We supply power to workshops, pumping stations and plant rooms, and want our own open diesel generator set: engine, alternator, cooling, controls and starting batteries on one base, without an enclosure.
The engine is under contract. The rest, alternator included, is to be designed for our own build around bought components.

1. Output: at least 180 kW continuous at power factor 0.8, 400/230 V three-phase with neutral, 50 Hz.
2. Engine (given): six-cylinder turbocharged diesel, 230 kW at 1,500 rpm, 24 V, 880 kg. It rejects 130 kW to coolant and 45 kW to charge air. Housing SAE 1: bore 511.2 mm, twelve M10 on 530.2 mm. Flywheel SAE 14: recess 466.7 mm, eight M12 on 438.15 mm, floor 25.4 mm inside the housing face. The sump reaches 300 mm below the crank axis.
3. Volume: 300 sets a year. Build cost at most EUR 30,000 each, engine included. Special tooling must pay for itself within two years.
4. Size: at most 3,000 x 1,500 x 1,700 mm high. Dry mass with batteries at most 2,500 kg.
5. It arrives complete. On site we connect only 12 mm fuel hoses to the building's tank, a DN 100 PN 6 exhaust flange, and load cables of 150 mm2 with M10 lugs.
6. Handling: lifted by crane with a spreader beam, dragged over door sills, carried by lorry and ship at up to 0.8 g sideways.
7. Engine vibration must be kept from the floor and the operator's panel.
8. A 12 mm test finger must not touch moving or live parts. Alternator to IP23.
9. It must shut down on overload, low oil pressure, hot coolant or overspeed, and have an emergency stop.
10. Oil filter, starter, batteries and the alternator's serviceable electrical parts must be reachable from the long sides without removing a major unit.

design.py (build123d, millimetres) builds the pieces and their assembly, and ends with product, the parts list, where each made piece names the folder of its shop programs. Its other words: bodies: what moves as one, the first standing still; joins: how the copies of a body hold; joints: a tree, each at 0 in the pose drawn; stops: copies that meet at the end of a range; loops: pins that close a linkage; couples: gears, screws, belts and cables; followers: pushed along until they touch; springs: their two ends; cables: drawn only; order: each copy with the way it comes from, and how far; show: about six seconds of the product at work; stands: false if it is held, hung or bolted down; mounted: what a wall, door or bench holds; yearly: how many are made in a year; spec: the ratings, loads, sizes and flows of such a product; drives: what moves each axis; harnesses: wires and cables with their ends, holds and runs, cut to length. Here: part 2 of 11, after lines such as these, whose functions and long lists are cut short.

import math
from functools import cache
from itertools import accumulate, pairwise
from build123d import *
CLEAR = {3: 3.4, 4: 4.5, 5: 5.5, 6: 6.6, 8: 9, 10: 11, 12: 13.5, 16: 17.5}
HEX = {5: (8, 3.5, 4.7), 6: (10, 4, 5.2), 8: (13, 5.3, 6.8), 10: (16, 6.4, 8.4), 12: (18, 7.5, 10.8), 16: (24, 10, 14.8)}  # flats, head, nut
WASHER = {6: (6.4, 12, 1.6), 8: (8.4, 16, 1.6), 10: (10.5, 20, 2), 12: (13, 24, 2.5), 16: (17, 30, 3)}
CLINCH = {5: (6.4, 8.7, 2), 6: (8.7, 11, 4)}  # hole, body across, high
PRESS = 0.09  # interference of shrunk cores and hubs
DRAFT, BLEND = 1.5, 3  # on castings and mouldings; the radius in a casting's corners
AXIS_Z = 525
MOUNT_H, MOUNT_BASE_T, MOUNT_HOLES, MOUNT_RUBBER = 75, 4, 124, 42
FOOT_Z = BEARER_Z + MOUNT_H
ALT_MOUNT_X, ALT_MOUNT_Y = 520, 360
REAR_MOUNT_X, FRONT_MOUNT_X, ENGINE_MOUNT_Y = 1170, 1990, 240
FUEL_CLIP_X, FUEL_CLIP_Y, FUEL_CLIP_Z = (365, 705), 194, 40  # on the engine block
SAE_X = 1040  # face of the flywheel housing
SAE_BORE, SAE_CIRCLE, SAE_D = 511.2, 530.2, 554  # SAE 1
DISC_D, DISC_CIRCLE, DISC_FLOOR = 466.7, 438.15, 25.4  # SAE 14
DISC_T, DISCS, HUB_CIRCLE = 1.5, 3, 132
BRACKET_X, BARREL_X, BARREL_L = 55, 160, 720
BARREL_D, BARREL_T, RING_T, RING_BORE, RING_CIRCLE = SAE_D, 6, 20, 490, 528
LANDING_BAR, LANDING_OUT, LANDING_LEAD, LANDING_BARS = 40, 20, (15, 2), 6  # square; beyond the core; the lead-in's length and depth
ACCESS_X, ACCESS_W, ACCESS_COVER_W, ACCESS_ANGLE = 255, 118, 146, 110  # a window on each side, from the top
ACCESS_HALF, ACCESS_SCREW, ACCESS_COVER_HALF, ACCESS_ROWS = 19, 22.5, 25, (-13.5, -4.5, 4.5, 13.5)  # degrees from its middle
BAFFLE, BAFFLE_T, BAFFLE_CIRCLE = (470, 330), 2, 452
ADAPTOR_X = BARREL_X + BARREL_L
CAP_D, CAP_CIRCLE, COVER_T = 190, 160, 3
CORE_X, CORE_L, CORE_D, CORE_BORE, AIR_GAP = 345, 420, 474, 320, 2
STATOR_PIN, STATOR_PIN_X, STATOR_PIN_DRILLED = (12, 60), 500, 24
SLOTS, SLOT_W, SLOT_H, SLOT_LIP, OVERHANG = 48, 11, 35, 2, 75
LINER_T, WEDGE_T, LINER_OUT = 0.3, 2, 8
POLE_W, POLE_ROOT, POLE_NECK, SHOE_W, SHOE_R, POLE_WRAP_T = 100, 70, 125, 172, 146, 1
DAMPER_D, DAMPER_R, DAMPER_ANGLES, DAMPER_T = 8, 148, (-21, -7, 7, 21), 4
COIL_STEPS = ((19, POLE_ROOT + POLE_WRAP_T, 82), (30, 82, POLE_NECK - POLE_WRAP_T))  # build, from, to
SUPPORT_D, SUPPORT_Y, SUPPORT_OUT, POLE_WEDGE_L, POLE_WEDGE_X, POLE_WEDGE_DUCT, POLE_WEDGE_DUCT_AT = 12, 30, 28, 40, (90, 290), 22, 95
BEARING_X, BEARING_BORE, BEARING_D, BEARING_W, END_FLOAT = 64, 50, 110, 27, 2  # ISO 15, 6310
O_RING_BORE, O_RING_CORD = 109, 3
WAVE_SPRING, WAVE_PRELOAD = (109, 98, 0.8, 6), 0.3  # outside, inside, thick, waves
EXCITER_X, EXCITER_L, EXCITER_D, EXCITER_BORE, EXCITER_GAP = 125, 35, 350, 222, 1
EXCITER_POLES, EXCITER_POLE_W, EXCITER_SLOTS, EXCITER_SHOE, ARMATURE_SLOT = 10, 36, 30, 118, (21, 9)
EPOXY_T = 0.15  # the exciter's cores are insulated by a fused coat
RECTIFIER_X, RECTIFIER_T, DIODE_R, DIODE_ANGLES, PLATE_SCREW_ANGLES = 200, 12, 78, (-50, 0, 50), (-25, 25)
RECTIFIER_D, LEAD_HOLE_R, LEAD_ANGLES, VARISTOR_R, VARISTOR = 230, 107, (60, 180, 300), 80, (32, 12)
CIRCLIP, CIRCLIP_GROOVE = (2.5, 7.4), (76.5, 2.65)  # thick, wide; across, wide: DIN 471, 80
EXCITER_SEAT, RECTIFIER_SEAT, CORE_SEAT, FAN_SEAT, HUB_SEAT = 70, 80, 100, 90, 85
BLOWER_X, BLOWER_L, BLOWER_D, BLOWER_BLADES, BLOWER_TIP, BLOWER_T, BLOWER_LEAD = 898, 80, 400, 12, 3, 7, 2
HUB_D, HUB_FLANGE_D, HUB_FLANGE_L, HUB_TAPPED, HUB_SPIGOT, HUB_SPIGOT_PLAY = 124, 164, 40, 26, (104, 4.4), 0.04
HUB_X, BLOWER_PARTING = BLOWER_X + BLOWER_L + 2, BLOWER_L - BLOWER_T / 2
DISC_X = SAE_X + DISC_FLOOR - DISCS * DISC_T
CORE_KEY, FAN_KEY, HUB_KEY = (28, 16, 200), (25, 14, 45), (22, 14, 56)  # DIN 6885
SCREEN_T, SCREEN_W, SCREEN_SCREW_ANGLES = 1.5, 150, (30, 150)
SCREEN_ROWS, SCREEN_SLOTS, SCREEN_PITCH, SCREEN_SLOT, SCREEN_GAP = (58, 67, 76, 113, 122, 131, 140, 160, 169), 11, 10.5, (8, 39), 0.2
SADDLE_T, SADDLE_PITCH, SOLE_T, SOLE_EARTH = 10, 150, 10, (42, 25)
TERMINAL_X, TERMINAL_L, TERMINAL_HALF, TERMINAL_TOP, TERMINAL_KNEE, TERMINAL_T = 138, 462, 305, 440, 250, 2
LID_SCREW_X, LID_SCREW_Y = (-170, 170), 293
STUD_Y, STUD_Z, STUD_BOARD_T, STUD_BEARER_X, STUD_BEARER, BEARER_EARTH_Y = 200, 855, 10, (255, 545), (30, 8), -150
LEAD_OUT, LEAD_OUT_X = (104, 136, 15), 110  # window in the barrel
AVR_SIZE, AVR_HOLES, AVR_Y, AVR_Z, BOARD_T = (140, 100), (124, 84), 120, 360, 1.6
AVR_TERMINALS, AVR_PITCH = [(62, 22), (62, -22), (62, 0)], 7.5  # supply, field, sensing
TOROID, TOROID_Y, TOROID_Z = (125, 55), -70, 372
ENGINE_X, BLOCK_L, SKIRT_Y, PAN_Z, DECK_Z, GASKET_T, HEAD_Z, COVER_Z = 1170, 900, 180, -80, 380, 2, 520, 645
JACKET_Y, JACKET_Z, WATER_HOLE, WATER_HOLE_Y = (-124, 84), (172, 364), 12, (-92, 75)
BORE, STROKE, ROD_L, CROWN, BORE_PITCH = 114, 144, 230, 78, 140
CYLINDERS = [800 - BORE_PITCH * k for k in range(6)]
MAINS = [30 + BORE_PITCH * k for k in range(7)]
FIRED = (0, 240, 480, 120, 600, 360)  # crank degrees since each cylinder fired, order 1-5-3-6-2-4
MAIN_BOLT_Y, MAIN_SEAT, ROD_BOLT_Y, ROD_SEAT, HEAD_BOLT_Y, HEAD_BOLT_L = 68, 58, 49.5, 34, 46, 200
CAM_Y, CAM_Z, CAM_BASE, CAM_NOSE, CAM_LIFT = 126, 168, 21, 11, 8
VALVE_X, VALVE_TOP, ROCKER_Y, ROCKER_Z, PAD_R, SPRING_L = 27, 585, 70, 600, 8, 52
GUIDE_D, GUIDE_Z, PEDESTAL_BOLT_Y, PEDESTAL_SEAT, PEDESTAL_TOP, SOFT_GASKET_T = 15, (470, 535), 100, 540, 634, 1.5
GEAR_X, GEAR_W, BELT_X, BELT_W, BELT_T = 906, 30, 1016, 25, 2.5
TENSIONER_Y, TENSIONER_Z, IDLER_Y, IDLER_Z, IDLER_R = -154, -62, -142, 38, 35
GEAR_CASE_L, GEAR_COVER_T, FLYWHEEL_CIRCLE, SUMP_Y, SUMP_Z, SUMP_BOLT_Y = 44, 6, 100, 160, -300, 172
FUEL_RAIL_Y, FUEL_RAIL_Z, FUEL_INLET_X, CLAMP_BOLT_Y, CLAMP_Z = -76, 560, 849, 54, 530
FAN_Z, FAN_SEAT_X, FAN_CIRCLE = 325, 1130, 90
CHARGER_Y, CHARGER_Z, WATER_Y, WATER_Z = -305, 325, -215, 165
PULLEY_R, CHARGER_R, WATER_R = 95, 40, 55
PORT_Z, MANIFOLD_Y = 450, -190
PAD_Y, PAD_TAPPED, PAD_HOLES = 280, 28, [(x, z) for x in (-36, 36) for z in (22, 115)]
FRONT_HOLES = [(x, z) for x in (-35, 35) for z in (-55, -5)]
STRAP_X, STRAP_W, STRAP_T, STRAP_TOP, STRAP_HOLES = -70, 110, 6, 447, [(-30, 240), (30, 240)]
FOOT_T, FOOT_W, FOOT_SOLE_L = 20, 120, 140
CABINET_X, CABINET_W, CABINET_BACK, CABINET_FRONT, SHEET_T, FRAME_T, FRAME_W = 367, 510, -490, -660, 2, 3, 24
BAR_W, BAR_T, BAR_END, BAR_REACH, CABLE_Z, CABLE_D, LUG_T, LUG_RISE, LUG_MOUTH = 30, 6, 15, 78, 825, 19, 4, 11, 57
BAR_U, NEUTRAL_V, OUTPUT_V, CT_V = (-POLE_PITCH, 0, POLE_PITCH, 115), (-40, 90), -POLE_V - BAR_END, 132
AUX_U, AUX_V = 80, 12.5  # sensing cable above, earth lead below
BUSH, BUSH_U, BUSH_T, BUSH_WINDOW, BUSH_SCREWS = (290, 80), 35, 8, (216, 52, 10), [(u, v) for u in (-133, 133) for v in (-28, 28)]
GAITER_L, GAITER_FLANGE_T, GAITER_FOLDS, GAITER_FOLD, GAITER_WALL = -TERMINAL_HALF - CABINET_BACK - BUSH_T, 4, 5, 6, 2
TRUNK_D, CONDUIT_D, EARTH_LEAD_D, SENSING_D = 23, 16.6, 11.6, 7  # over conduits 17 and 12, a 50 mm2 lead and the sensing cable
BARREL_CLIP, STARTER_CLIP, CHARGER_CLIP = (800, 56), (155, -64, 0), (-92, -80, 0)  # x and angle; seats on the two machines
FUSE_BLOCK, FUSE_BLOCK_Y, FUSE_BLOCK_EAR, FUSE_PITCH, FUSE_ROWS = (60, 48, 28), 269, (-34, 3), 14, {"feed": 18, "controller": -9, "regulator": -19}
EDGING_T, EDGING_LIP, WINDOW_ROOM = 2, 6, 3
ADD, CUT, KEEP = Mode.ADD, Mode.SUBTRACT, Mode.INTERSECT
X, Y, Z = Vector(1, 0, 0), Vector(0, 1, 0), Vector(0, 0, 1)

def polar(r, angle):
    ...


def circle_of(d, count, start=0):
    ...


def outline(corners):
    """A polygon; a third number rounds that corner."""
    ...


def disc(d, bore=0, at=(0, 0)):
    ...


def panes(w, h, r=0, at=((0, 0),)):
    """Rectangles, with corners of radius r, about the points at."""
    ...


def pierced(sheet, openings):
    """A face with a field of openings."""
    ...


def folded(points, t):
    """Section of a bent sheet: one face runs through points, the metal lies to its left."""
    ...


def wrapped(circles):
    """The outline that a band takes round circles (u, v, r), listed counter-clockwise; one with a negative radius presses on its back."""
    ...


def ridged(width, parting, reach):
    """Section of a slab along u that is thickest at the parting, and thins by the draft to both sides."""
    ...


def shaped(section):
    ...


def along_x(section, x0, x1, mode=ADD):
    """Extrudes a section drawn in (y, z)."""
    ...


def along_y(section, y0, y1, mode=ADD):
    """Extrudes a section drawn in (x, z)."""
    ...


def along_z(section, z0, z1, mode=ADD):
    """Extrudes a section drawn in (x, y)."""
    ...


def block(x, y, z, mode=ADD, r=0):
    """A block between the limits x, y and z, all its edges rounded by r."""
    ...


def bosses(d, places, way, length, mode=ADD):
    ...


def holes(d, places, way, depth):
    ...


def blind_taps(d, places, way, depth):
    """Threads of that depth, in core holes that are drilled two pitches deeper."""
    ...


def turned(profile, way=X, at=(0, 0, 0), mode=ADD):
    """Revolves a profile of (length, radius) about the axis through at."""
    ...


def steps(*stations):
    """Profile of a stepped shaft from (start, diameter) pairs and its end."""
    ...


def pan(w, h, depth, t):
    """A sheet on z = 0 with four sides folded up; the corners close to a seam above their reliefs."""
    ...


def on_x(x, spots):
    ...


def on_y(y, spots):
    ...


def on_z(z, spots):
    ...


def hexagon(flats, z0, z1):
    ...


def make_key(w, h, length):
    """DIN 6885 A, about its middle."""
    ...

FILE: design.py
@cache
def make_mount_bell():
    """Bonded to the rubber; from the mount's base."""
    with BuildPart() as part:
        turned([(MOUNT_RUBBER, 0), (MOUNT_RUBBER, 45), (30, 47), (30, 52), (34, 52), (34, 49), (MOUNT_H - 8, 46, 12), (MOUNT_H - 8, 22), (MOUNT_H, 22), (MOUNT_H, 0)], Z)
        holes(16, [(0, 0, MOUNT_H)], -Z, 30)
    return part.part


@cache
def make_rear_foot():
    """Carries the flywheel housing; from its seat, at the height of the crank."""
    with BuildPart() as part:
        block((-FOOT_W / 2, FOOT_W / 2), (-FOOT_T, 0), (FOOT_Z + FOOT_T - AXIS_Z, 140))
        holes(CLEAR[16], on_y(0, PAD_HOLES), -Y, FOOT_T)
    return part.part


@cache
def make_front_foot():
    """Carries the block; from its seat, at the height of the crank"""
    with BuildPart() as part:
        block((-FOOT_W / 2, FOOT_W / 2), (-FOOT_T, 0), (FOOT_Z + FOOT_T - AXIS_Z, 20))
        holes(CLEAR[12], on_y(0, FRONT_HOLES), -Y, FOOT_T)
    return part.part


@cache
def make_foot_sole():
    """Under an engine foot, with a fillet on each side of it; from the mount's top"""
    with BuildPart() as part:
        along_z(panes(FOOT_W, FOOT_SOLE_L, 6), 0, FOOT_T)
        holes(CLEAR[16], [(0, 0, 0)], Z, FOOT_T)
    return part.part


# ---------------------------------------------------------------- alternator: what stands; each piece from its rear face, about x
RING_HOLES = circle_of(RING_CIRCLE, 12, 15)
BRACKET_HOLES = circle_of(RING_CIRCLE, 4, 45)
CAP_HOLES = circle_of(CAP_CIRCLE, 4, 45)
SAE_HOLES = circle_of(SAE_CIRCLE, 12, 15)
DISC_HOLES = circle_of(DISC_CIRCLE, 8)
HUB_HOLES = circle_of(HUB_CIRCLE, 8, 22.5)
BARREL_BORE = BARREL_D - 2 * BARREL_T
ADAPTOR_L, ADAPTOR_FLANGE, ADAPTOR_BORES, SPIGOT, SPIGOT_PLAY, RIM_STOCK = SAE_X - ADAPTOR_X, 16, (430, 484), 5, 0.1, 5.5
BRACKET_L, BRACKET_FLANGE, BRACKET_BORE, SPOT_FACE, SPOT_DEPTH, ARM_W = BARREL_X - BRACKET_X, 25, 96, 20, 2.5, 64
BRACKET_PARTING, BRACKET_SEAT, BRACKET_BOSS = BRACKET_L - BRACKET_FLANGE - SPOT_DEPTH, BEARING_X - END_FLOAT - BRACKET_X, 40
O_RING_X, O_RING_GROOVE = BEARING_X + BEARING_W / 2 - BRACKET_X, 4
LUG_PAD, LUG_BOLT_Z, LUG_TAPPED, LIFT_LUG_T, LIFT_EYE, LIFT_EYE_Z, BARREL_LUG_X = 34, 201, 24, 10, (70, 38), 270, 800
INLET_SCREEN, INLET_SLOT, INLET_SLOT_R, INLET_SCREWS, INLET_TAPPED = (462, 330), (34, 8), 209, circle_of(424, 4, 45), 12
LAND_WAYS = [Vector(0, u, v) for u, v in circle_of(2, LANDING_BARS, 90)]
LANDING_BACK = math.sqrt(BARREL_BORE ** 2 - LANDING_BAR ** 2) / 2
BAFFLE_SCREWS = circle_of(BAFFLE_CIRCLE, 4, 30)
CAP_TAPPED, SCREEN_TAPPED = 11, 14
SCREEN_SEAT = (ADAPTOR_L - SCREEN_W) / 2


def spun(shape, count, start=0):
    """Copies of a shape, evenly about x."""
    return [Rot(start + 360 * k / count, 0, 0) * shape for k in range(count)]


def around(section, count, start=0):
    """Copies of a section, evenly about its origin."""
    return Sketch([Rot(0, 0, start + 360 * k / count) * shaped(section).face() for k in range(count)])


def on_barrel(x, angle, out=0):
    """A place on the barrel's outside, at an angle from its top toward the cabinet, and the way out."""
    way = Vector(0, *polar(1, 90 + angle))
    return X * x + way * (BARREL_D / 2 + out), way


def sector(half):
    """What lies within that angle of the top."""
    return [(0, 0), polar(BARREL_D, 90 - half), polar(BARREL_D, 90), polar(BARREL_D, 90 + half)]


def access_screws(middle, angle, out=0):
    return [on_barrel(middle + s * (ACCESS_W / 2 - 4), angle + t * ACCESS_SCREW, out) for s in (-1, 1) for t in (-1, 1)]


@cache
def make_barrel():
    """Between its two rings, from the rear face of the first; a window on each side lets air in, and a hand to the diodes."""
    middle = ACCESS_X - BARREL_X
    with BuildPart() as part:
        along_x(disc(BARREL_D, BARREL_BORE), RING_T, BARREL_L - RING_T)
        along_z(panes(*LEAD_OUT, [(LEAD_OUT_X, 0)]), 0, BARREL_D, CUT)
        for side in (-1, 1):
            along_x(Rot(0, 0, side * ACCESS_ANGLE) * outline(sector(ACCESS_HALF)), middle - ACCESS_W / 2, middle + ACCESS_W / 2, CUT)
            for spot, way in access_screws(middle, side * ACCESS_ANGLE):
                holes(6, [spot], -way, 2 * BARREL_T)
        for way in LAND_WAYS:
            holes(STATOR_PIN[0], [X * (STATOR_PIN_X - BARREL_X)], way, BARREL_D)
        seat, way = on_barrel(BARREL_CLIP[0] - BARREL_X, BARREL_CLIP[1])
        holes(6, [seat], -way, 2 * BARREL_T)  # for the harness's clip
    return part.part


@cache
def make_landing_bar():
    """Welded in the barrel and bored with it: a lead-in, the core's seat and a shoulder; the air passes between the bars; from the core's axis"""
    seat, end, (lead, depth) = CORE_D / 2, CORE_L + LANDING_OUT, LANDING_LEAD
    with BuildPart() as part:
        block((-LANDING_OUT, end), (-LANDING_BAR / 2, LANDING_BAR / 2), (LANDING_BACK - LANDING_BAR, LANDING_BACK))
        turned([(0, 0), (0, seat), (end - lead, seat), (end, seat + depth), (end, 0)], mode=CUT)
        holes(STATOR_PIN[0], [X * (STATOR_PIN_X - CORE_X)], Z, BARREL_D)
    return part.part


def band_slots(middle, rows):
    """Cuts rows of slots through a band on the alternator's outside."""
    row = panes(*SCREEN_SLOT, at=[(middle + SCREEN_PITCH * (k - (SCREEN_SLOTS - 1) / 2), 0) for k in range(SCREEN_SLOTS)])
    add([Rot(a, 0, 0) * Solid.extrude(Pos(0, 0, SAE_D / 2 - 5) * f, Z * 10) for a in rows for f in row.faces()], mode=CUT)


@cache
def make_access_cover():
    """Slotted air inlet over a window of the barrel; about the top, from its middle"""
    with BuildPart() as part:
        along_x(disc(BARREL_D + 2 * SCREEN_T, BARREL_D), -ACCESS_COVER_W / 2, ACCESS_COVER_W / 2)
        along_x(sector(ACCESS_COVER_HALF), -ACCESS_COVER_W / 2, ACCESS_COVER_W / 2, KEEP)
        band_slots(0, ACCESS_ROWS)
        for spot, way in access_screws(0, 0, SCREEN_T):
            holes(CLEAR[6], [spot + way], -way, 4)
    return part.part


@cache
def make_barrel_ring():
    with BuildPart() as part:
        along_x(disc(SAE_D, RING_BORE), 0, RING_T)
        holes(10, on_x(0, RING_HOLES), X, RING_T)
    return part.part


@cache
def make_saddle():
    sole, reach = FOOT_Z + SOLE_T - AXIS_Z, ALT_MOUNT_Y + 40
    with BuildPart() as part:
        side = [(110, sole - 45), (220, sole), (reach, sole), (reach, sole + 30), (275, -110)]
        along_x(side + [(-y, z) for y, z in side[::-1]], 0, SADDLE_T)
        holes(BARREL_D, [(0, 0, 0)], X, SADDLE_T)
    return part.part


@cache
def make_sole():
    with BuildPart() as part:
        along_z(panes(SADDLE_PITCH + 40, 100, 8), 0, SOLE_T)
        holes(CLEAR[16], [(0, 0, 0)], Z, SOLE_T)
        holes(10, on_z(0, [SOLE_EARTH]), Z, SOLE_T)  # earth point
    return part.part


def from_axis(edge):
    return math.hypot(edge.center().Y, edge.center().Z)


def bracket_arm():
    """Along z, from the drum to the ring; thickest at the parting, and rounded at its back."""
    end, parting = BRACKET_L, BRACKET_PARTING
    with BuildPart() as arm:
        along_y([(50, 180), (54, 214, 10), (parting + 8, 252), (end, 252), (end, 180)], -ARM_W, ARM_W)
        along_z(ridged(ARM_W, parting, 40), 0, SAE_D, KEEP)
        flanks = arm.edges().filter_by(lambda edge: abs(edge.center().Y) > 25).filter_by_position(Axis.Z, 181, 251).filter_by_position(Axis.X, 0, end - 1)
        fillet(flanks.filter_by(Axis.Z, reverse=True), 6)
    return arm.part


def lug_pad():
    with BuildPart() as pad:
        for reach in (LUG_PAD - BRACKET_PARTING, 8):
            extrude(Plane.YZ.offset(BRACKET_PARTING) * wrapped([(0, LUG_BOLT_Z - 40, 18), (0, LUG_BOLT_Z, 18)]), reach, taper=DRAFT)
        fillet(pad.edges().group_by(Axis.X)[0], 2)
        fillet(pad.edges().group_by(Axis.X)[-1], 4)
    return pad.part


def bracket_body():
    """The rear bracket without its holes, parted at the back of its ring."""
    end, parting, exciter, spigot = BRACKET_L, BRACKET_PARTING, EXCITER_X - BRACKET_X, (RING_BORE - SPIGOT_PLAY) / 2
    turned([(0, 0), (0, 112, 4), (13, 114, 5), (36, 188, 14), (parting, 190), (end, 189.3), (end, 0)])
    turned([(parting, 231.3), (parting, SAE_D / 2 - 1), (parting + 1, SAE_D / 2), (end, SAE_D / 2), (end, 232)])
    add(spun(bracket_arm(), 4, 45))
    fillet([edge for edge in edges(Select.NEW).filter_by_position(Axis.X, 0, end - 0.1) if from_axis(edge) < 200], BLEND)
    fillet([edge for edge in edges().filter_by_position(Axis.X, parting, parting) if 235 < from_axis(edge) < 250 and edge.length > ARM_W / 2], BLEND)
    half = ARM_W / 2 - 0.2
    flare = outline([(half, 215), (half, 227, 6), (ARM_W, 234), (-ARM_W, 234), (-half, 227, 6), (-half, 215)])
    add(spun(Solid.extrude_taper(Plane.YZ.offset(parting) * flare.face(), X * (end - parting), DRAFT), 4, 45))
    turned([(end - 2, 232.5), (end, 232.5), (end, 236, BLEND), (end + SPIGOT, 236.2), (end + SPIGOT, spigot - 1), (end + SPIGOT - 1, spigot), (end - 2, spigot)])
    pad = Solid.extrude_taper(Plane((42, 0, 0), x_dir=Y, z_dir=-X) * panes(64, 36, 7, [(0, -162)]).face(), X * -40, DRAFT)
    for feature in (spun(pad, 3, 60), lug_pad()):
        add(feature)
        fillet(edges(Select.NEW), BLEND)
    turned([(0, 0), (0, BRACKET_BORE / 2), (BRACKET_SEAT, BRACKET_BORE / 2), (BRACKET_SEAT, BEARING_D / 2), (BRACKET_BOSS - 1, BEARING_D / 2), (BRACKET_BOSS, BEARING_D / 2 + 1), (BRACKET_BOSS, 74, 3),
            (22, 76, 5), (24, 104, 5), (44, 167, 8), (exciter, 169), (exciter, EXCITER_D / 2), (end - 1, EXCITER_D / 2), (end, EXCITER_D / 2 + 1), (end, 0)], mode=CUT)


@cache
def make_rear_bracket():
    """Bearing housing and exciter drum, joined to the barrel's ring by four arms with air inlets between them; a pad for the lifting lug on top."""
    with BuildPart() as part:
        bracket_body()
        blind_taps(16, [(LUG_PAD, 0, LUG_BOLT_Z)], X, LUG_TAPPED)
        blind_taps(6, on_x(BRACKET_L, INLET_SCREWS), -X, INLET_TAPPED)
        holes(O_RING_BORE + 2 * O_RING_CORD, [(O_RING_X - O_RING_GROOVE / 2, 0, 0)], X, O_RING_GROOVE)
        holes(CLEAR[10], on_x(BRACKET_PARTING, BRACKET_HOLES), X, BRACKET_L)
        holes(SPOT_FACE, on_x(BRACKET_L - BRACKET_FLANGE, BRACKET_HOLES), -X, 10)
        blind_taps(6, on_x(0, CAP_HOLES), X, CAP_TAPPED)
    return part.part


@cache
def make_rear_cap():
    with BuildPart() as part:
        along_x(disc(CAP_D), 0, COVER_T)
        holes(CLEAR[6], on_x(0, CAP_HOLES), X, COVER_T)
    return part.part


@cache
def make_lifting_lug():
    """Bolted to the rear bracket; from the alternator's axis."""
    with BuildPart() as part:
        along_x(wrapped([(0, LUG_BOLT_Z, 18), (0, LIFT_EYE_Z, LIFT_EYE[0] / 2)]), 0, LIFT_LUG_T)
        holes(LIFT_EYE[1], [(0, 0, LIFT_EYE_Z)], X, LIFT_LUG_T)
        holes(CLEAR[16], [(0, 0, LUG_BOLT_Z)], X, LIFT_LUG_T)
    return part.part


@cache
def make_barrel_lug():
    """The second lifting point, at the drive end"""
    eye_z = BARREL_D / 2 + 45
    with BuildPart() as part:
        along_x(wrapped([(0, BARREL_D / 2 - 40, 65), (0, eye_z, LIFT_EYE[0] / 2)]), 0, LIFT_LUG_T)
        holes(BARREL_D, [(0, 0, 0)], X, LIFT_LUG_T)
        holes(LIFT_EYE[1], [(0, 0, eye_z)], X, LIFT_LUG_T)
    return part.part


@cache
def make_inlet_screen():
    """Keeps fingers from the windings behind the rear bracket's arms, and the exciter's stator in its seat"""
    slots = [Rot(0, 0, 90 * k + 3.5 * n) * panes(*INLET_SLOT, 2, [(INLET_SLOT_R, 0)]) for k in range(4) for n in range(-10, 11)]
    with BuildPart() as part:
        along_x(pierced(disc(INLET_SCREEN[0]), [disc(INLET_SCREEN[1]), *slots]), 0, SCREEN_T)
        holes(CLEAR[6], on_x(0, INLET_SCREWS), X, SCREEN_T)
    return part.part


def adaptor_cage():
    """Two flanges and six ribs that are thickest in the middle and blend into both, before they are turned to one diameter."""
    rim = SAE_D / 2 + RIM_STOCK
    for face, way, bore in ((0, X, ADAPTOR_BORES[0]), (ADAPTOR_L, -X, ADAPTOR_BORES[1])):
        turned([(0, bore / 2 + 0.45), (0, rim), (ADAPTOR_FLANGE, rim), (ADAPTOR_FLANGE, bore / 2)], way, (face, 0, 0))
    rib = Plane.YZ.offset(ADAPTOR_L / 2) * around(panes(34, 32, 6, [(SAE_D / 2 - 13.5, 0)]), 6)
    extrude(rib, ADAPTOR_L / 2 - ADAPTOR_FLANGE, both=True, taper=DRAFT)
    inner_faces = faces().filter_by(Plane.YZ).filter_by_position(Axis.X, ADAPTOR_FLANGE, ADAPTOR_L - ADAPTOR_FLANGE)
    fillet([edge for face in inner_faces for wire in face.inner_wires() for edge in wire.edges() if len(wire.edges()) > 1], BLEND)


@cache
def make_adaptor():
    """SAE 1 adaptor: two flanges and six ribs, with the air outlet between them."""
    back = ADAPTOR_L - ADAPTOR_FLANGE
    with BuildPart() as part:
        adaptor_cage()
        along_x(disc(SAE_D), 0, ADAPTOR_L, KEEP)
        for face, way, bore, spigot in ((0, -X, ADAPTOR_BORES[0] / 2, (RING_BORE - SPIGOT_PLAY) / 2), (ADAPTOR_L, X, ADAPTOR_BORES[1] / 2, (SAE_BORE - SPIGOT_PLAY) / 2)):
            turned([(0, bore + 0.45), (0, spigot), (SPIGOT - 1, spigot), (SPIGOT, spigot - 1), (SPIGOT, bore + 0.6)], way, (face, 0, 0))
        holes(CLEAR[10], on_x(0, RING_HOLES), X, ADAPTOR_FLANGE)
        holes(CLEAR[10], on_x(back, SAE_HOLES), X, ADAPTOR_FLANGE)
        blind_taps(6, on_x(ADAPTOR_FLANGE, BAFFLE_SCREWS), -X, INLET_TAPPED)
        for side in (-1, 1):
            for spot, way in screen_screws(side):
                blind_taps(6, [spot + X * SCREEN_SEAT - way * SCREEN_T], -way, SCREEN_TAPPED)
    return part.part


@cache
def make_baffle():
    """Shuts the fan's open side from its eye outward, so that its air can't turn back"""
    with BuildPart() as part:
        along_x(disc(*BAFFLE), 0, BAFFLE_T)
        holes(CLEAR[6], on_x(0, BAFFLE_SCREWS), X, BAFFLE_T)
    return part.part


def screen_screws(side):
    """Places on the outside of a screen half, and the way out."""
    ways = [Vector(0, side * math.sin(math.radians(a)), math.cos(math.radians(a))) for a in SCREEN_SCREW_ANGLES]
    return [(way * (SAE_D / 2 + SCREEN_T) + X * (SCREEN_W / 2 + x), way) for way in ways for x in (-45, 45)]


@cache
def make_screen():
    """Half of the slotted band over the air outlet."""
    with BuildPart() as part:
        along_x(disc(SAE_D + 2 * SCREEN_T, SAE_D), 0, SCREEN_W)
        along_x([(0, 0), polar(SAE_D, 90 + SCREEN_GAP), polar(SAE_D, 180), polar(SAE_D, 270 - SCREEN_GAP)], 0, SCREEN_W, KEEP)
        band_slots(SCREEN_W / 2, SCREEN_ROWS)
        for spot, way in screen_screws(-1):
            holes(CLEAR[6], [spot + way], -way, 4)
    return part.part


SLOT_IN = CORE_BORE / 2 + SLOT_LIP
SLOT_OUT = SLOT_IN + SLOT_H


def stator_stack():
    """Laminations with half-closed slots."""
    with BuildPart() as stack:
        along_x(disc(CORE_D + PRESS, CORE_BORE), 0, CORE_L)
        along_x(around(panes(SLOT_H, SLOT_W, at=[(SLOT_IN + SLOT_H / 2, 0)]), SLOTS), 0, CORE_L, CUT)
        along_x(around(panes(3 * SLOT_LIP, 3.5, at=[(SLOT_IN - SLOT_LIP / 2, 0)]), SLOTS), 0, CORE_L, CUT)
    return stack.part


@cache
def make_stator_core():
    """Pinned through the barrel at each landing bar, against the torque of a short circuit"""
    r, floor = STATOR_PIN[0] / 2, STATOR_PIN_DRILLED
    with BuildPart() as part:
        add(stator_stack())
        for way in LAND_WAYS:
            turned([(-1, 0), (-1, r), (floor, r), (floor + 0.6 * r, 0)], -way, X * (STATOR_PIN_X - CORE_X) + way * CORE_D / 2, CUT)
    return part.part


@cache
def make_slot_liner():
    """Aramid paper, from the core's axis"""
    half = SLOT_W / 2
    with BuildPart() as part:
        along_x(folded([(SLOT_IN, -half), (SLOT_OUT, -half), (SLOT_OUT, half), (SLOT_IN, half)], LINER_T), -LINER_OUT, CORE_L + LINER_OUT)
    return part.part


@cache
def make_slot_wedge():
    """Closes a slot over the winding, from the core's axis"""
    with BuildPart() as part:
        block((-LINER_OUT, CORE_L + LINER_OUT), (SLOT_IN, SLOT_IN + WEDGE_T), (LINER_T - SLOT_W / 2, SLOT_W / 2 - LINER_T))
    return part.part


@cache
def make_stator_winding():
    """Three phases at two-thirds pitch, twelve conductors a slot in four paths, with both overhangs"""
    # the aramid separators between its two layers and between its phases are part of it
    inner, outer, half = SLOT_IN + WEDGE_T, SLOT_OUT - LINER_T, SLOT_W / 2 - LINER_T
    with BuildPart() as part:
        along_x(around([(inner, -half), (outer - 1, -half), (outer, 1 - half), (outer, half - 1), (outer - 1, half), (inner, half)], SLOTS), -20, CORE_L + 20)
        for face, way in ((0, -X), (CORE_L, X)):
            turned([(15, inner + 0.5), (OVERHANG, inner + 4, 16), (OVERHANG, inner + 52, 16), (15, inner + 40, 4)], way, (face, 0, 0))
    return part.part


@cache
def make_exciter_stator():
    """Ten-pole field stack, with its poles insulated by fused epoxy"""
    with BuildPart() as part:
        along_x(disc(EXCITER_D + PRESS, 306), 0, EXCITER_L)
        along_x(around(panes(50, EXCITER_POLE_W, at=[(133, 0)]), EXCITER_POLES, 90), 0, EXCITER_L)
        along_x(around(panes(12, 54, at=[(EXCITER_SHOE - 6, 0)]), EXCITER_POLES, 90), 0, EXCITER_L)
        holes(EXCITER_BORE, [(0, 0, 0)], X, EXCITER_L)
    return part.part


@cache
def make_exciter_coil():
    """About its pole, which points along z, with room for the pole's epoxy on every side"""
    with BuildPart() as part:
        along_z(panes(EXCITER_L + 30, EXCITER_POLE_W + 30, 15), 0, 28)
        along_z(panes(EXCITER_L + 2 * EPOXY_T, EXCITER_POLE_W + 2 * EPOXY_T, EPOXY_T), 0, 28, CUT)
    return part.part


@cache
def make_bearing_ring(inner):
    with BuildPart() as part:
        along_z(disc(69.2, BEARING_BORE) if inner else disc(BEARING_D, 69.4), 0, BEARING_W)
    return part.part


@cache
def make_wave_spring():
    """Preloads the bearing: drawn a little higher than its room"""
    outside, inside, t, waves = WAVE_SPRING
    rise = END_FLOAT + WAVE_PRELOAD - t
    edges = [Edge.make_spline([(*polar(d / 2, a), rise * math.sin(math.radians(waves * a / 2)) ** 2) for a in range(0, 360, 6)], periodic=True) for d in (outside, inside)]
    with BuildPart() as part:
        add(Solid.extrude(Face.make_surface_from_curves(*edges), Z * t))
    return part.part


# ---------------------------------------------------------------- alternator: what turns
ROTOR_R = CORE_BORE / 2 - AIR_GAP
CORE_KEY_X, FAN_KEY_X, HUB_KEY_X = CORE_X + CORE_L / 2, HUB_X - 36, HUB_X + 40
KEY_SEATS = ((CORE_KEY_X, CORE_SEAT, CORE_KEY), (FAN_KEY_X, FAN_SEAT, FAN_KEY), (HUB_KEY_X, HUB_SEAT, HUB_KEY))
DAMPERS = [polar(DAMPER_R, 90 * k + a) for k in range(4) for a in DAMPER_ANGLES]
SUPPORTS = [spot for s in (-1, 1) for t in (-1, 1) for y, z in [(s * SUPPORT_Y, t * (POLE_NECK + SUPPORT_D / 2))] for spot in ((y, z), (z, y))]
POLE_L, HUB_L, SHAFT_L = CORE_L + 2 * DAMPER_T, DISC_X - HUB_X, DISC_X - 2 - BEARING_X

CIRCLIP_SEAT = (RECTIFIER_X - BEARING_X - CIRCLIP_GROOVE[1], RECTIFIER_X - BEARING_X)
SHAFT_SEATS = [(x - BEARING_X, d) for x, d in (
    (BEARING_X, BEARING_BORE + 0.01), (BEARING_X + BEARING_W, 62), (EXCITER_X - 5, EXCITER_SEAT + PRESS), (EXCITER_X + EXCITER_L, 78), (RECTIFIER_X - 8, RECTIFIER_SEAT + PRESS), (RECTIFIER_X + RECTIFIER_T, 92),
    (CORE_X - DAMPER_T, CORE_SEAT + PRESS), (CORE_X + CORE_L + DAMPER_T, 114), (CORE_X + CORE_L + 50, 102), (BLOWER_X, FAN_SEAT + PRESS), (HUB_X, HUB_SEAT + PRESS))]


def key_z(seat, key):
    """Height of a key's middle: it stands two fifths of its height out of the shaft."""
    return seat / 2 - 0.1 * key[1]


def shaft_profile():
    """Steps up to the core's collar and down again, with a lead-in on every shoulder."""
    profile, sizes = [(0, 0)], [0, *[d for _, d in SHAFT_SEATS], 0]
    for x, before, after in zip([*[x for x, _ in SHAFT_SEATS], SHAFT_L], sizes, sizes[1:]):
        lead = min(abs(after - before) / 4, 1)
        profile += [(x, before / 2), (x, after / 2 - lead), (x + lead, after / 2)] if after > before else [(x - lead, before / 2), (x, before / 2 - lead), (x, after / 2)]
    return profile[1:]


@cache
def make_shaft():
    """From the bearing's end"""
    with BuildPart() as part:
        turned(shaft_profile())
        along_x(disc(CORE_SEAT, CIRCLIP_GROOVE[0]), *CIRCLIP_SEAT, CUT)
        for x, seat, key in KEY_SEATS:
            add(Pos(x - BEARING_X, 0, key_z(seat, key)) * make_key(*key), mode=CUT)
    return part.part


def pole_section(length):
    """Four salient poles round the shaft's seat; each face is graded, so that the gap doubles toward its tips and the field is near a sine."""
    along_x(panes(2 * POLE_ROOT, 2 * POLE_ROOT), 0, length)
    shoe = disc(2 * SHOE_R, at=(ROTOR_R - SHOE_R, 0)) & panes(ROTOR_R, SHOE_W, at=[(POLE_NECK + ROTOR_R / 2, 0)])
    along_x(around(panes(POLE_NECK - POLE_ROOT, POLE_W, at=[((POLE_ROOT + POLE_NECK) / 2, 0)]), 4), 0, length)
    along_x(around(shoe, 4), 0, length)
    holes(DAMPER_D + 0.1, on_x(0, DAMPERS), X, length)
    holes(SUPPORT_D + 0.1, on_x(0, SUPPORTS), X, length)


def keyway_top(seat, key):
    return key_z(seat, key) + key[1] / 2 + 0.2


def keyway(seat, key, length, start=0):
    block((start, start + length), (-key[0] / 2, key[0] / 2), (0, keyway_top(seat, key)), CUT)


@cache
def make_rotor_core():
    with BuildPart() as part:
        pole_section(CORE_L)
        holes(CORE_SEAT, [(0, 0, 0)], X, CORE_L)
        keyway(CORE_SEAT, CORE_KEY, CORE_L)
    return part.part


@cache
def make_damper_plate():
    """Copper end lamination that shorts the damper bars."""
    with BuildPart() as part:
        pole_section(DAMPER_T)
        holes(CORE_SEAT + 1, [(0, 0, 0)], X, DAMPER_T)
        keyway(CORE_SEAT + 1, CORE_KEY, DAMPER_T)
    return part.part


@cache
def make_damper_bar():
    with BuildPart() as part:
        along_x(disc(DAMPER_D), 0, POLE_L)
    return part.part


def pole_wedge_section():
    """Lies on the sides of two field coils, with its tips under their pole shoes."""
    side, tip, top = POLE_W / 2 + COIL_STEPS[-1][0], SHOE_W / 2, POLE_NECK
    return [(side, tip), (tip, side), (top, side), (top, tip), (tip, top), (side, top)]


@cache
def make_pole_wedge():
    """From the rotor's axis."""
    with BuildPart() as part:
        along_x(pole_wedge_section(), 0, POLE_WEDGE_L)
        holes(POLE_WEDGE_DUCT, [(0, POLE_WEDGE_DUCT_AT, POLE_WEDGE_DUCT_AT)], X, POLE_WEDGE_L)  # for the cooling air
    return part.part


@cache
def make_coil_support():
    """Rod through a pole that holds down both ends of its coil."""
    with BuildPart() as part:
        along_x(disc(SUPPORT_D), 0, POLE_L + 2 * SUPPORT_OUT)
    return part.part


def round_pole(build):
    """The outline that lies so far from a pole's sides."""
    return panes(POLE_L + 4 + 2 * build, POLE_W + 2 * build, build + 2)


@cache
def make_pole_wrap():
    """Aramid paper round a pole, between its collars; from the rotor's axis."""
    with BuildPart() as part:
        along_z(round_pole(POLE_WRAP_T), COIL_STEPS[0][1], COIL_STEPS[-1][2])
        along_z(round_pole(0), POLE_ROOT, POLE_NECK, CUT)
    return part.part


@cache
def make_pole_collar(build):
    """Aramid board between a field coil and the shoe or the yoke; slit at one end, to go round the pole."""
    with BuildPart() as part:
        along_z(round_pole(build), 0, POLE_WRAP_T)
        along_z(round_pole(0), 0, POLE_WRAP_T, CUT)
        block((0, POLE_L), (-0.5, 0.5), (0, POLE_WRAP_T), CUT)
    return part.part


@cache
def make_field_coil():
    """Stepped coil on its pole's wrap, from the rotor's axis."""
    with BuildPart() as part:
        for build, z0, z1 in COIL_STEPS:
            along_z(round_pole(build), z0, z1)
        along_z(round_pole(POLE_WRAP_T), POLE_ROOT, POLE_NECK, CUT)
    return part.part


def armature_slot(coat=0):
    deep, wide = ARMATURE_SLOT
    return panes(deep - 2 * coat, wide - 2 * coat, at=[(EXCITER_BORE / 2 - EXCITER_GAP - 2 - deep / 2, 0)])


@cache
def make_exciter_core():
    """Its slots and end faces are insulated by fused epoxy."""
    rim = EXCITER_BORE / 2 - EXCITER_GAP
    with BuildPart() as part:
        along_x(disc(2 * rim, EXCITER_SEAT), 0, EXCITER_L)
        along_x(around(armature_slot(), EXCITER_SLOTS), 0, EXCITER_L, CUT)
        along_x(around(panes(6, 2.5, at=[(rim - 1, 0)]), EXCITER_SLOTS), 0, EXCITER_L, CUT)
    return part.part


@cache
def make_exciter_winding():
    """With room for the epoxy all round each slot."""
    rim = EXCITER_BORE / 2 - EXCITER_GAP - 1.5
    with BuildPart() as part:
        along_x(around(armature_slot(EPOXY_T), EXCITER_SLOTS), -6, EXCITER_L + 6)
        for face, way in ((0, -X), (EXCITER_L, X)):
            turned([(4, rim - 23), (24, rim - 25, 7), (24, rim - 2, 7), (4, rim)], way, (face, 0, 0))
    return part.part


DIODE_SPOTS = [polar(DIODE_R, a) for a in DIODE_ANGLES]
PLATE_SCREWS = [polar(DIODE_R, a) for a in PLATE_SCREW_ANGLES]
LEAD_HOLES = [polar(LEAD_HOLE_R, a) for a in LEAD_ANGLES]
DIODE_PLATE_T, DIODE_H, DIODE_HOLE, LEAD_HOLE = 6, 24, 10, 7


def opposed(spots):
    return [(s * u, s * v) for s in (1, -1) for u, v in spots]


@cache
def make_rectifier_hub():
    """Insulates the two diode plates; the armature's leads pass through its rim."""
    with BuildPart() as part:
        along_x(disc(RECTIFIER_D, RECTIFIER_SEAT), 0, RECTIFIER_T)
        holes(6, on_x(0, [*opposed(PLATE_SCREWS), (0, VARISTOR_R)]), X, RECTIFIER_T)
        holes(DIODE_HOLE, on_x(0, opposed(DIODE_SPOTS)), X, RECTIFIER_T)
        holes(LEAD_HOLE, on_x(0, LEAD_HOLES), X, RECTIFIER_T)
    return part.part


@cache
def make_shaft_circlip():
    """Keeps the rectifier's hub against its shoulder."""
    (thick, wide), (bore, _) = CIRCLIP, CIRCLIP_GROOVE
    with BuildPart() as part:
        along_z(disc(bore + 2 * wide, bore), 0, thick)
        block((0, bore), (-4, 4), (0, thick), CUT)
        holes(3, [((bore + wide) / 2 - 1, s * 8, 0) for s in (-1, 1)], Z, thick)
    return part.part


@cache
def make_varistor():
    """Lies across the field and spares the diodes its surges."""
    with BuildPart() as part:
        along_z(disc(VARISTOR[0], CLEAR[6]), 0, VARISTOR[1])
    return part.part


@cache
def make_diode_plate():
    """Heat sink and pole of the rotating bridge."""
    with BuildPart() as part:
        along_x(disc(196, 116), 0, DIODE_PLATE_T)
        along_x([(0, 0), polar(200, -70), polar(200, 0), polar(200, 70)], 0, DIODE_PLATE_T, KEEP)
        holes(CLEAR[6], on_x(0, PLATE_SCREWS), X, DIODE_PLATE_T)
        holes(6, on_x(0, DIODE_SPOTS), X, DIODE_PLATE_T)
    return part.part


@cache
def make_diode():
    """Stud diode, DO-5: the plus plate takes those with the cathode at the stud, the minus plate the reverse type."""
    with BuildPart() as part:
        hexagon(17, 0, 4)
        turned(steps((-11, 6), (0, 14), (11, 4), DIODE_H), Z)
    return part.part


def blower_body():
    """A back disc with radial blades, round a hub that is not yet bored."""
    rim, front = BLOWER_D / 2, BLOWER_L - BLOWER_T
    with BuildPart() as body:
        turned([(0, 0), (0, 62), (front, 65, 6), (front, rim - 0.3), (BLOWER_PARTING, rim), (BLOWER_L, rim - 0.3), (BLOWER_L, 0)])
        blade = Solid.make_loft([Plane.YZ.offset(x) * panes(w, h, 1.5, [(0, z)]).face().outer_wire() for x, w, h, z in ((BLOWER_TIP, 4, 54, rim - 34), (front, 7.5, 96, rim - 53))])
        add(spun(blade, BLOWER_BLADES))
        floor = max(body.faces().filter_by(Plane.YZ).filter_by_position(Axis.X, front, front), key=lambda face: face.area)
        fillet([edge for wire in floor.inner_wires() for edge in wire.edges() if len(wire.edges()) > 1], 3)
    return body.part


@cache
def make_blower():
    """Centrifugal fan; its blades run close to the baffle."""
    with BuildPart() as part:
        add(blower_body())
        turned([(0, 0), (0, FAN_SEAT / 2), (BLOWER_L - BLOWER_LEAD, FAN_SEAT / 2), (BLOWER_L, FAN_SEAT / 2 + BLOWER_LEAD), (BLOWER_L, 0)], mode=CUT)
        keyway(FAN_SEAT, FAN_KEY, BLOWER_L)
    return part.part


@cache
def make_drive_hub():
    """Its spigot centres the discs, and with them the rotor's drive end."""
    bore, neck, rim, back = HUB_SEAT / 2, HUB_D / 2, HUB_FLANGE_D / 2, HUB_L - HUB_FLANGE_L
    spigot, end = (HUB_SPIGOT[0] - HUB_SPIGOT_PLAY) / 2, HUB_L + HUB_SPIGOT[1]
    with BuildPart() as part:
        turned([(1, bore), (0, bore + 1), (0, neck - 1), (1, neck), (back, neck, 4), (back, rim - 1), (back + 1, rim), (HUB_L - 1, rim), (HUB_L, rim - 1),
                (HUB_L, spigot), (end - 0.5, spigot), (end, spigot - 0.5), (end, bore)])
        keyway(HUB_SEAT, HUB_KEY, end)
        blind_taps(16, on_x(HUB_L, HUB_HOLES), -X, HUB_TAPPED)
    return part.part


@cache
def make_drive_disc():
    """SAE 14 flexible disc: its rim centres it in the flywheel, its bore on the hub."""
    with BuildPart() as part:
        along_x(disc(DISC_D - 0.1, HUB_SPIGOT[0]), 0, DISC_T)
        holes(CLEAR[12], on_x(0, DISC_HOLES), X, DISC_T)
        holes(16.5, on_x(0, HUB_HOLES), X, DISC_T)
    return part.part


# ---------------------------------------------------------------- terminal box, from the alternator's axis
TERMINAL_FOOT = polar(BARREL_D / 2, 135)
TERMINAL_MID = TERMINAL_X + TERMINAL_L / 2
STUD_X = [CABINET_X + u for u in BAR_U]
STUD_BOARD_Z = STUD_Z - LUG_RISE - LUG_T - HEX[12][2] - WASHER[12][2] - STUD_BOARD_T
STUD_BOARD_W, STUD_BOARD_END, STUD_HOLE = 42, 15, 12.5
AVR_SPOTS = [(u * AVR_HOLES[0] / 2, v * AVR_HOLES[1] / 2) for u in (-1, 1) for v in (-1, 1)]


def terminal_end(arch):
    near = [(-TERMINAL_HALF, TERMINAL_TOP), (-TERMINAL_HALF, TERMINAL_KNEE), TERMINAL_FOOT]
    along_x(near + [(-y, z) for y, z in near[::-1]], 0, TERMINAL_T)
    holes(arch, [(0, 0, 0)], X, TERMINAL_T)


@cache
def make_terminal_rear():
    with BuildPart() as part:
        terminal_end(SAE_D + 4)
    return part.part


@cache
def make_terminal_front():
    with BuildPart() as part:
        terminal_end(BARREL_D)
        holes(7.1, [(0, AVR_Y + u, AVR_Z + v) for u, v in AVR_SPOTS], X, TERMINAL_T)
        holes(CLEAR[8], [(0, TOROID_Y, TOROID_Z)], X, TERMINAL_T)
    return part.part


def terminal_side():
    """Folded side, notched round the barrel's ring."""
    half, slope = TERMINAL_L / 2 - TERMINAL_T, math.degrees(math.atan2(TERMINAL_FOOT[1] - TERMINAL_KNEE, TERMINAL_FOOT[0] + TERMINAL_HALF))
    along_x(folded([(24 - TERMINAL_HALF, TERMINAL_TOP), (-TERMINAL_HALF, TERMINAL_TOP), (-TERMINAL_HALF, TERMINAL_KNEE), TERMINAL_FOOT], TERMINAL_T), -half, half)
    along_x(Pos(*TERMINAL_FOOT) * Rot(0, 0, slope) * panes(66, 10), -half, BARREL_X + RING_T + 2 - TERMINAL_MID, CUT)
    holes(CLINCH[5][0], [(x, -LID_SCREW_Y, TERMINAL_TOP) for x in LID_SCREW_X], -Z, TERMINAL_T)


@cache
def make_terminal_side():
    """The side toward the cabinet, with the window for the main cables: its edge stands back behind the gaiter's rubber."""
    centre = (CABINET_X + BUSH_U - TERMINAL_MID, CABLE_Z - AXIS_Z)
    with BuildPart() as part:
        terminal_side()
        along_y(panes(*[size + 2 * WINDOW_ROOM for size in BUSH_WINDOW], [centre]), -TERMINAL_HALF, TERMINAL_T - TERMINAL_HALF, CUT)
        holes(CLINCH[5][0], [(centre[0] + u, -TERMINAL_HALF, centre[1] + v) for u, v in BUSH_SCREWS], Y, TERMINAL_T)
    return part.part


@cache
def make_terminal_far_side():
    with BuildPart() as part:
        terminal_side()
        along_y(panes(80, 6, 2.5, [(x, z) for x in (-100, 0, 100) for z in range(290, 400, 18)]), -TERMINAL_HALF, TERMINAL_T - TERMINAL_HALF, CUT)  # air inlet
        mirror(about=Plane.XZ, mode=Mode.REPLACE)
    return part.part


@cache
def make_terminal_lid():
    with BuildPart() as part:
        pan(TERMINAL_L + 36, 2 * TERMINAL_HALF + 36, 20, TERMINAL_T)
        holes(CLEAR[5], [(x, s * LID_SCREW_Y, 0) for x in LID_SCREW_X for s in (-1, 1)], Z, TERMINAL_T)
    return part.part


@cache
def make_stud_bearer():
    """Tapped for the stud board, the fuse block and an earth lead"""
    reach, (wide, thick) = TERMINAL_HALF - TERMINAL_T, STUD_BEARER
    with BuildPart() as part:
        block((-wide / 2, wide / 2), (-reach, reach), (-thick, 0))
        holes(8, [(0, STUD_Y, 0), (0, BEARER_EARTH_Y, 0)], -Z, thick)
        holes(5, [(0, FUSE_BLOCK_Y + FUSE_BLOCK_EAR[0], 0)], -Z, thick)
    return part.part


@cache
def make_stud_board():
    """Carries the studs U, V, W and N; from the first of its bolts"""
    first, last = STUD_BEARER_X
    with BuildPart() as part:
        block((-STUD_BOARD_END, last - first + STUD_BOARD_END), (-STUD_BOARD_W / 2, STUD_BOARD_W / 2), (0, STUD_BOARD_T))
        holes(STUD_HOLE, [(x - first, 0, 0) for x in STUD_X], Z, STUD_BOARD_T)
        holes(CLEAR[8], [(x - first, 0, 0) for x in STUD_BEARER_X], Z, STUD_BOARD_T)
    return part.part


@cache
def make_regulator_board():
    """Voltage regulator"""
    with BuildPart() as part:
        along_z(panes(*AVR_SIZE, 3), 0, BOARD_T)
        holes(CLEAR[4], on_z(0, AVR_SPOTS), Z, BOARD_T)
    return part.part


@cache
def make_board_terminal():
    """Two screw terminals, from the middle of their pins; the wires go in from +y"""
    poles = [s * AVR_PITCH / 2 for s in (-1, 1)]
    with BuildPart() as part:
        along_x([(-5, 0), (5, 0), (5, 8), (3, 13), (-3, 13), (-5, 8)], -AVR_PITCH, AVR_PITCH)
        holes(3.5, [(u, 5, 4.5) for u in poles], -Y, 2)
        holes(4, [(u, 0, 13) for u in poles], -Z, 2)
    return part.part


@cache
def make_toroid():
    """The regulator's supply transformer, potted round an M8 insert"""
    with BuildPart() as part:
        turned([(0, 0), (0, TOROID[0] / 2), (TOROID[1], TOROID[0] / 2, 8), (TOROID[1], 0)], Z)
        holes(8, [(0, 0, 0)], Z, 20)
    return part.part


@cache
def make_cable_bush():
    """Insulating plate, so that no steel closes round a single phase; tapped M32 and M20 x 1.5 for the glands"""
    with BuildPart() as part:
        along_z(panes(*BUSH), 0, BUSH_T)
        holes(32, [(u - BUSH_U, 0, 0) for u in BAR_U], Z, BUSH_T)
        holes(20, [(AUX_U - BUSH_U, s * AUX_V, 0) for s in (-1, 1)], Z, BUSH_T)
        holes(CLEAR[5], on_z(0, BUSH_SCREWS), Z, BUSH_T)
    return part.part


@cache
def make_cable_gland():
    """M32: its seal grips a main cable, so that no pull reaches the bars"""
    with BuildPart() as part:
        turned(steps((-BUSH_T, 32), (0, 30), 22), Z)
        for z0, z1 in ((0, 5), (9, 22)):
            hexagon(36, z0, z1)
        turned([(22, 0), (22, 17.5), (29, 14, 4), (29, 0)], Z)
        holes(CABLE_D, [(0, 0, -BUSH_T)], Z, 40)
    return part.part


@cache
def make_small_gland():
    """M20, closed on the frame's earth lead or the sensing cable's conduit"""
    with BuildPart() as part:
        turned(steps((-BUSH_T, 20), (0, 19), 18), Z)
        for z0, z1 in ((0, 4), (8, 18)):
            hexagon(22, z0, z1)
        turned([(18, 0), (18, 10.5), (23, 9, 2), (23, 0)], Z)
        holes(EARTH_LEAD_D, [(0, 0, -BUSH_T)], Z, 40)
    return part.part


@cache
def make_window_edging():
    """Rubber channel on the edge of the barrel's window, where the leads come up; from the axis"""
    wide, high, corner = LEAD_OUT
    with BuildPart() as steel:
        along_x(disc(BARREL_D, BARREL_BORE), -wide, wide)
        along_z(panes(*LEAD_OUT), 0, BARREL_D, CUT)
    with BuildPart() as part:
        along_z(panes(wide + 2 * EDGING_LIP, high + 2 * EDGING_LIP, corner + EDGING_LIP), 0, BARREL_D)
        along_x(disc(BARREL_D + 2 * EDGING_T, BARREL_BORE), -wide, wide, KEEP)
        along_z(panes(wide - 2 * EDGING_T, high - 2 * EDGING_T, corner - EDGING_T), 0, BARREL_D, CUT)
        add(steel.part, mode=CUT)
    return part.part


@cache
def make_fuse_block():
    """Three fuses and a neutral link, with spring terminals from above; its lips straddle the bearer"""
    (wide, long, high), (ear, ear_t) = FUSE_BLOCK, FUSE_BLOCK_EAR
    ways = [FUSE_PITCH * (k - 1.5) for k in range(4)]
    with BuildPart() as part:
        along_z(panes(wide, long, 3), -5, high)
        along_z(panes(STUD_BEARER[0] + 0.6, long), -5, 0, CUT)
        along_z(panes(20, 24, 3, [(0, ear + 4)]), 0, ear_t)
        bosses(12, [(x, 5, high) for x in ways], Z, 8)
        holes(CLEAR[5], [(0, ear, 0)], Z, ear_t)
        holes(4, [(x, y, high) for x in ways for y in FUSE_ROWS.values()], -Z, 2)
    return part.part


@cache
def make_gaiter():
    """Rubber bellows with steel-backed flanges: shuts in the cables between the rocking terminal box and the fixed breaker box"""
    wide, high, r = BUSH_WINDOW
    start, pitch = 20, (GAITER_L - 40) / (2 * GAITER_FOLDS)
    stations = [(0, 0), *[(start + k * pitch, GAITER_FOLD * (k % 2)) for k in range(2 * GAITER_FOLDS + 1)], (GAITER_L, 0)]

    def skin(wall):
        return Solid.make_loft([Pos(0, 0, z) * panes(wide + 2 * (out + wall), high + 2 * (out + wall), r + out + wall).face().outer_wire() for z, out in stations], ruled=True)

    with BuildPart() as part:
        add(skin(GAITER_WALL))
        for z in (0, GAITER_L - GAITER_FLANGE_T):
            along_z(panes(*BUSH, 5), z, z + GAITER_FLANGE_T)
        add(skin(0), mode=CUT)
        holes(CLEAR[5], on_z(0, BUSH_SCREWS), Z, GAITER_L)
    return part.part


# ---------------------------------------------------------------- engine: a bought unit, drawn in its own pieces; castings from the crank axis at the block's rear face
THROW = STROKE / 2
SAE_FACE = SAE_X - ENGINE_X
FLYWHEEL_END = -30
FLYWHEEL_WEB = SAE_FACE + DISC_FLOOR + 30
STARTER_BOLTS, FUEL_PUMP_BOLTS = [polar(74, a) for a in (165, 275)], circle_of(120, 3, 30)
VALVES = [(x + side * VALVE_X, (fired - opens) / 2) for x, fired in zip(CYLINDERS, FIRED) for side, opens in ((-1, 240), (1, 480))]  # place, cam degrees past full lift
FRONT_PAD = [(FRONT_MOUNT_X - ENGINE_X + x, z) for x, z in FRONT_HOLES]
FUEL_CLIP_SEATS = [(x, FUEL_CLIP_Y, FUEL_CLIP_Z) for x in FUEL_CLIP_X]
STRAP_PAD = [(STRAP_X + x, z) for x, z in STRAP_HOLES]
CAM_MESH = math.degrees(math.atan2(CAM_Z, CAM_Y))
PULLEYS = [(0, 0, PULLEY_R), (0, FAN_Z, PULLEY_R), (CHARGER_Y, CHARGER_Z, CHARGER_R), (WATER_Y, WATER_Z, WATER_R), (IDLER_Y, IDLER_Z, -IDLER_R - BELT_T)]
IDLER = (IDLER_Y - TENSIONER_Y, IDLER_Z - TENSIONER_Z)
HEAD_FLOOR = DECK_Z + GASKET_T
MAIN_BOLTS, HEAD_BOLTS = ([(x, s * y) for x in MAINS for s in (-1, 1)] for y in (MAIN_BOLT_Y, HEAD_BOLT_Y))
WATER_HOLES = [(x, y) for x in CYLINDERS for y in WATER_HOLE_Y]
SUMP_BOLTS = [(x, s * SUMP_BOLT_Y) for x in range(30, BLOCK_L, 120) for s in (-1, 1)]
PEDESTAL_BOLTS, COVER_BOLTS, CLAMP_BOLTS = [(x, PEDESTAL_BOLT_Y) for x in MAINS], [(x, ROCKER_Y) for x in MAINS[::2]], [(x, CLAMP_BOLT_Y) for x in CYLINDERS]
EXHAUST_BOLTS, INLET_BOLTS = [(x - VALVE_X, PORT_Z + s * 41) for x in CYLINDERS for s in (-1, 1)], [(x, PORT_Z + s * 52) for x in MAINS[1::2] for s in (-1, 1)]
HOUSING_BOLTS = [(s * y, z) for s in (-1, 1) for y, z in ((130, -50), (140, 60), (60, 135))]
COOLER_COVER_BOLTS = [(x, z) for x in (770, 872) for z in (130, 215, 295)] + [(872, 362), (795, 66)]
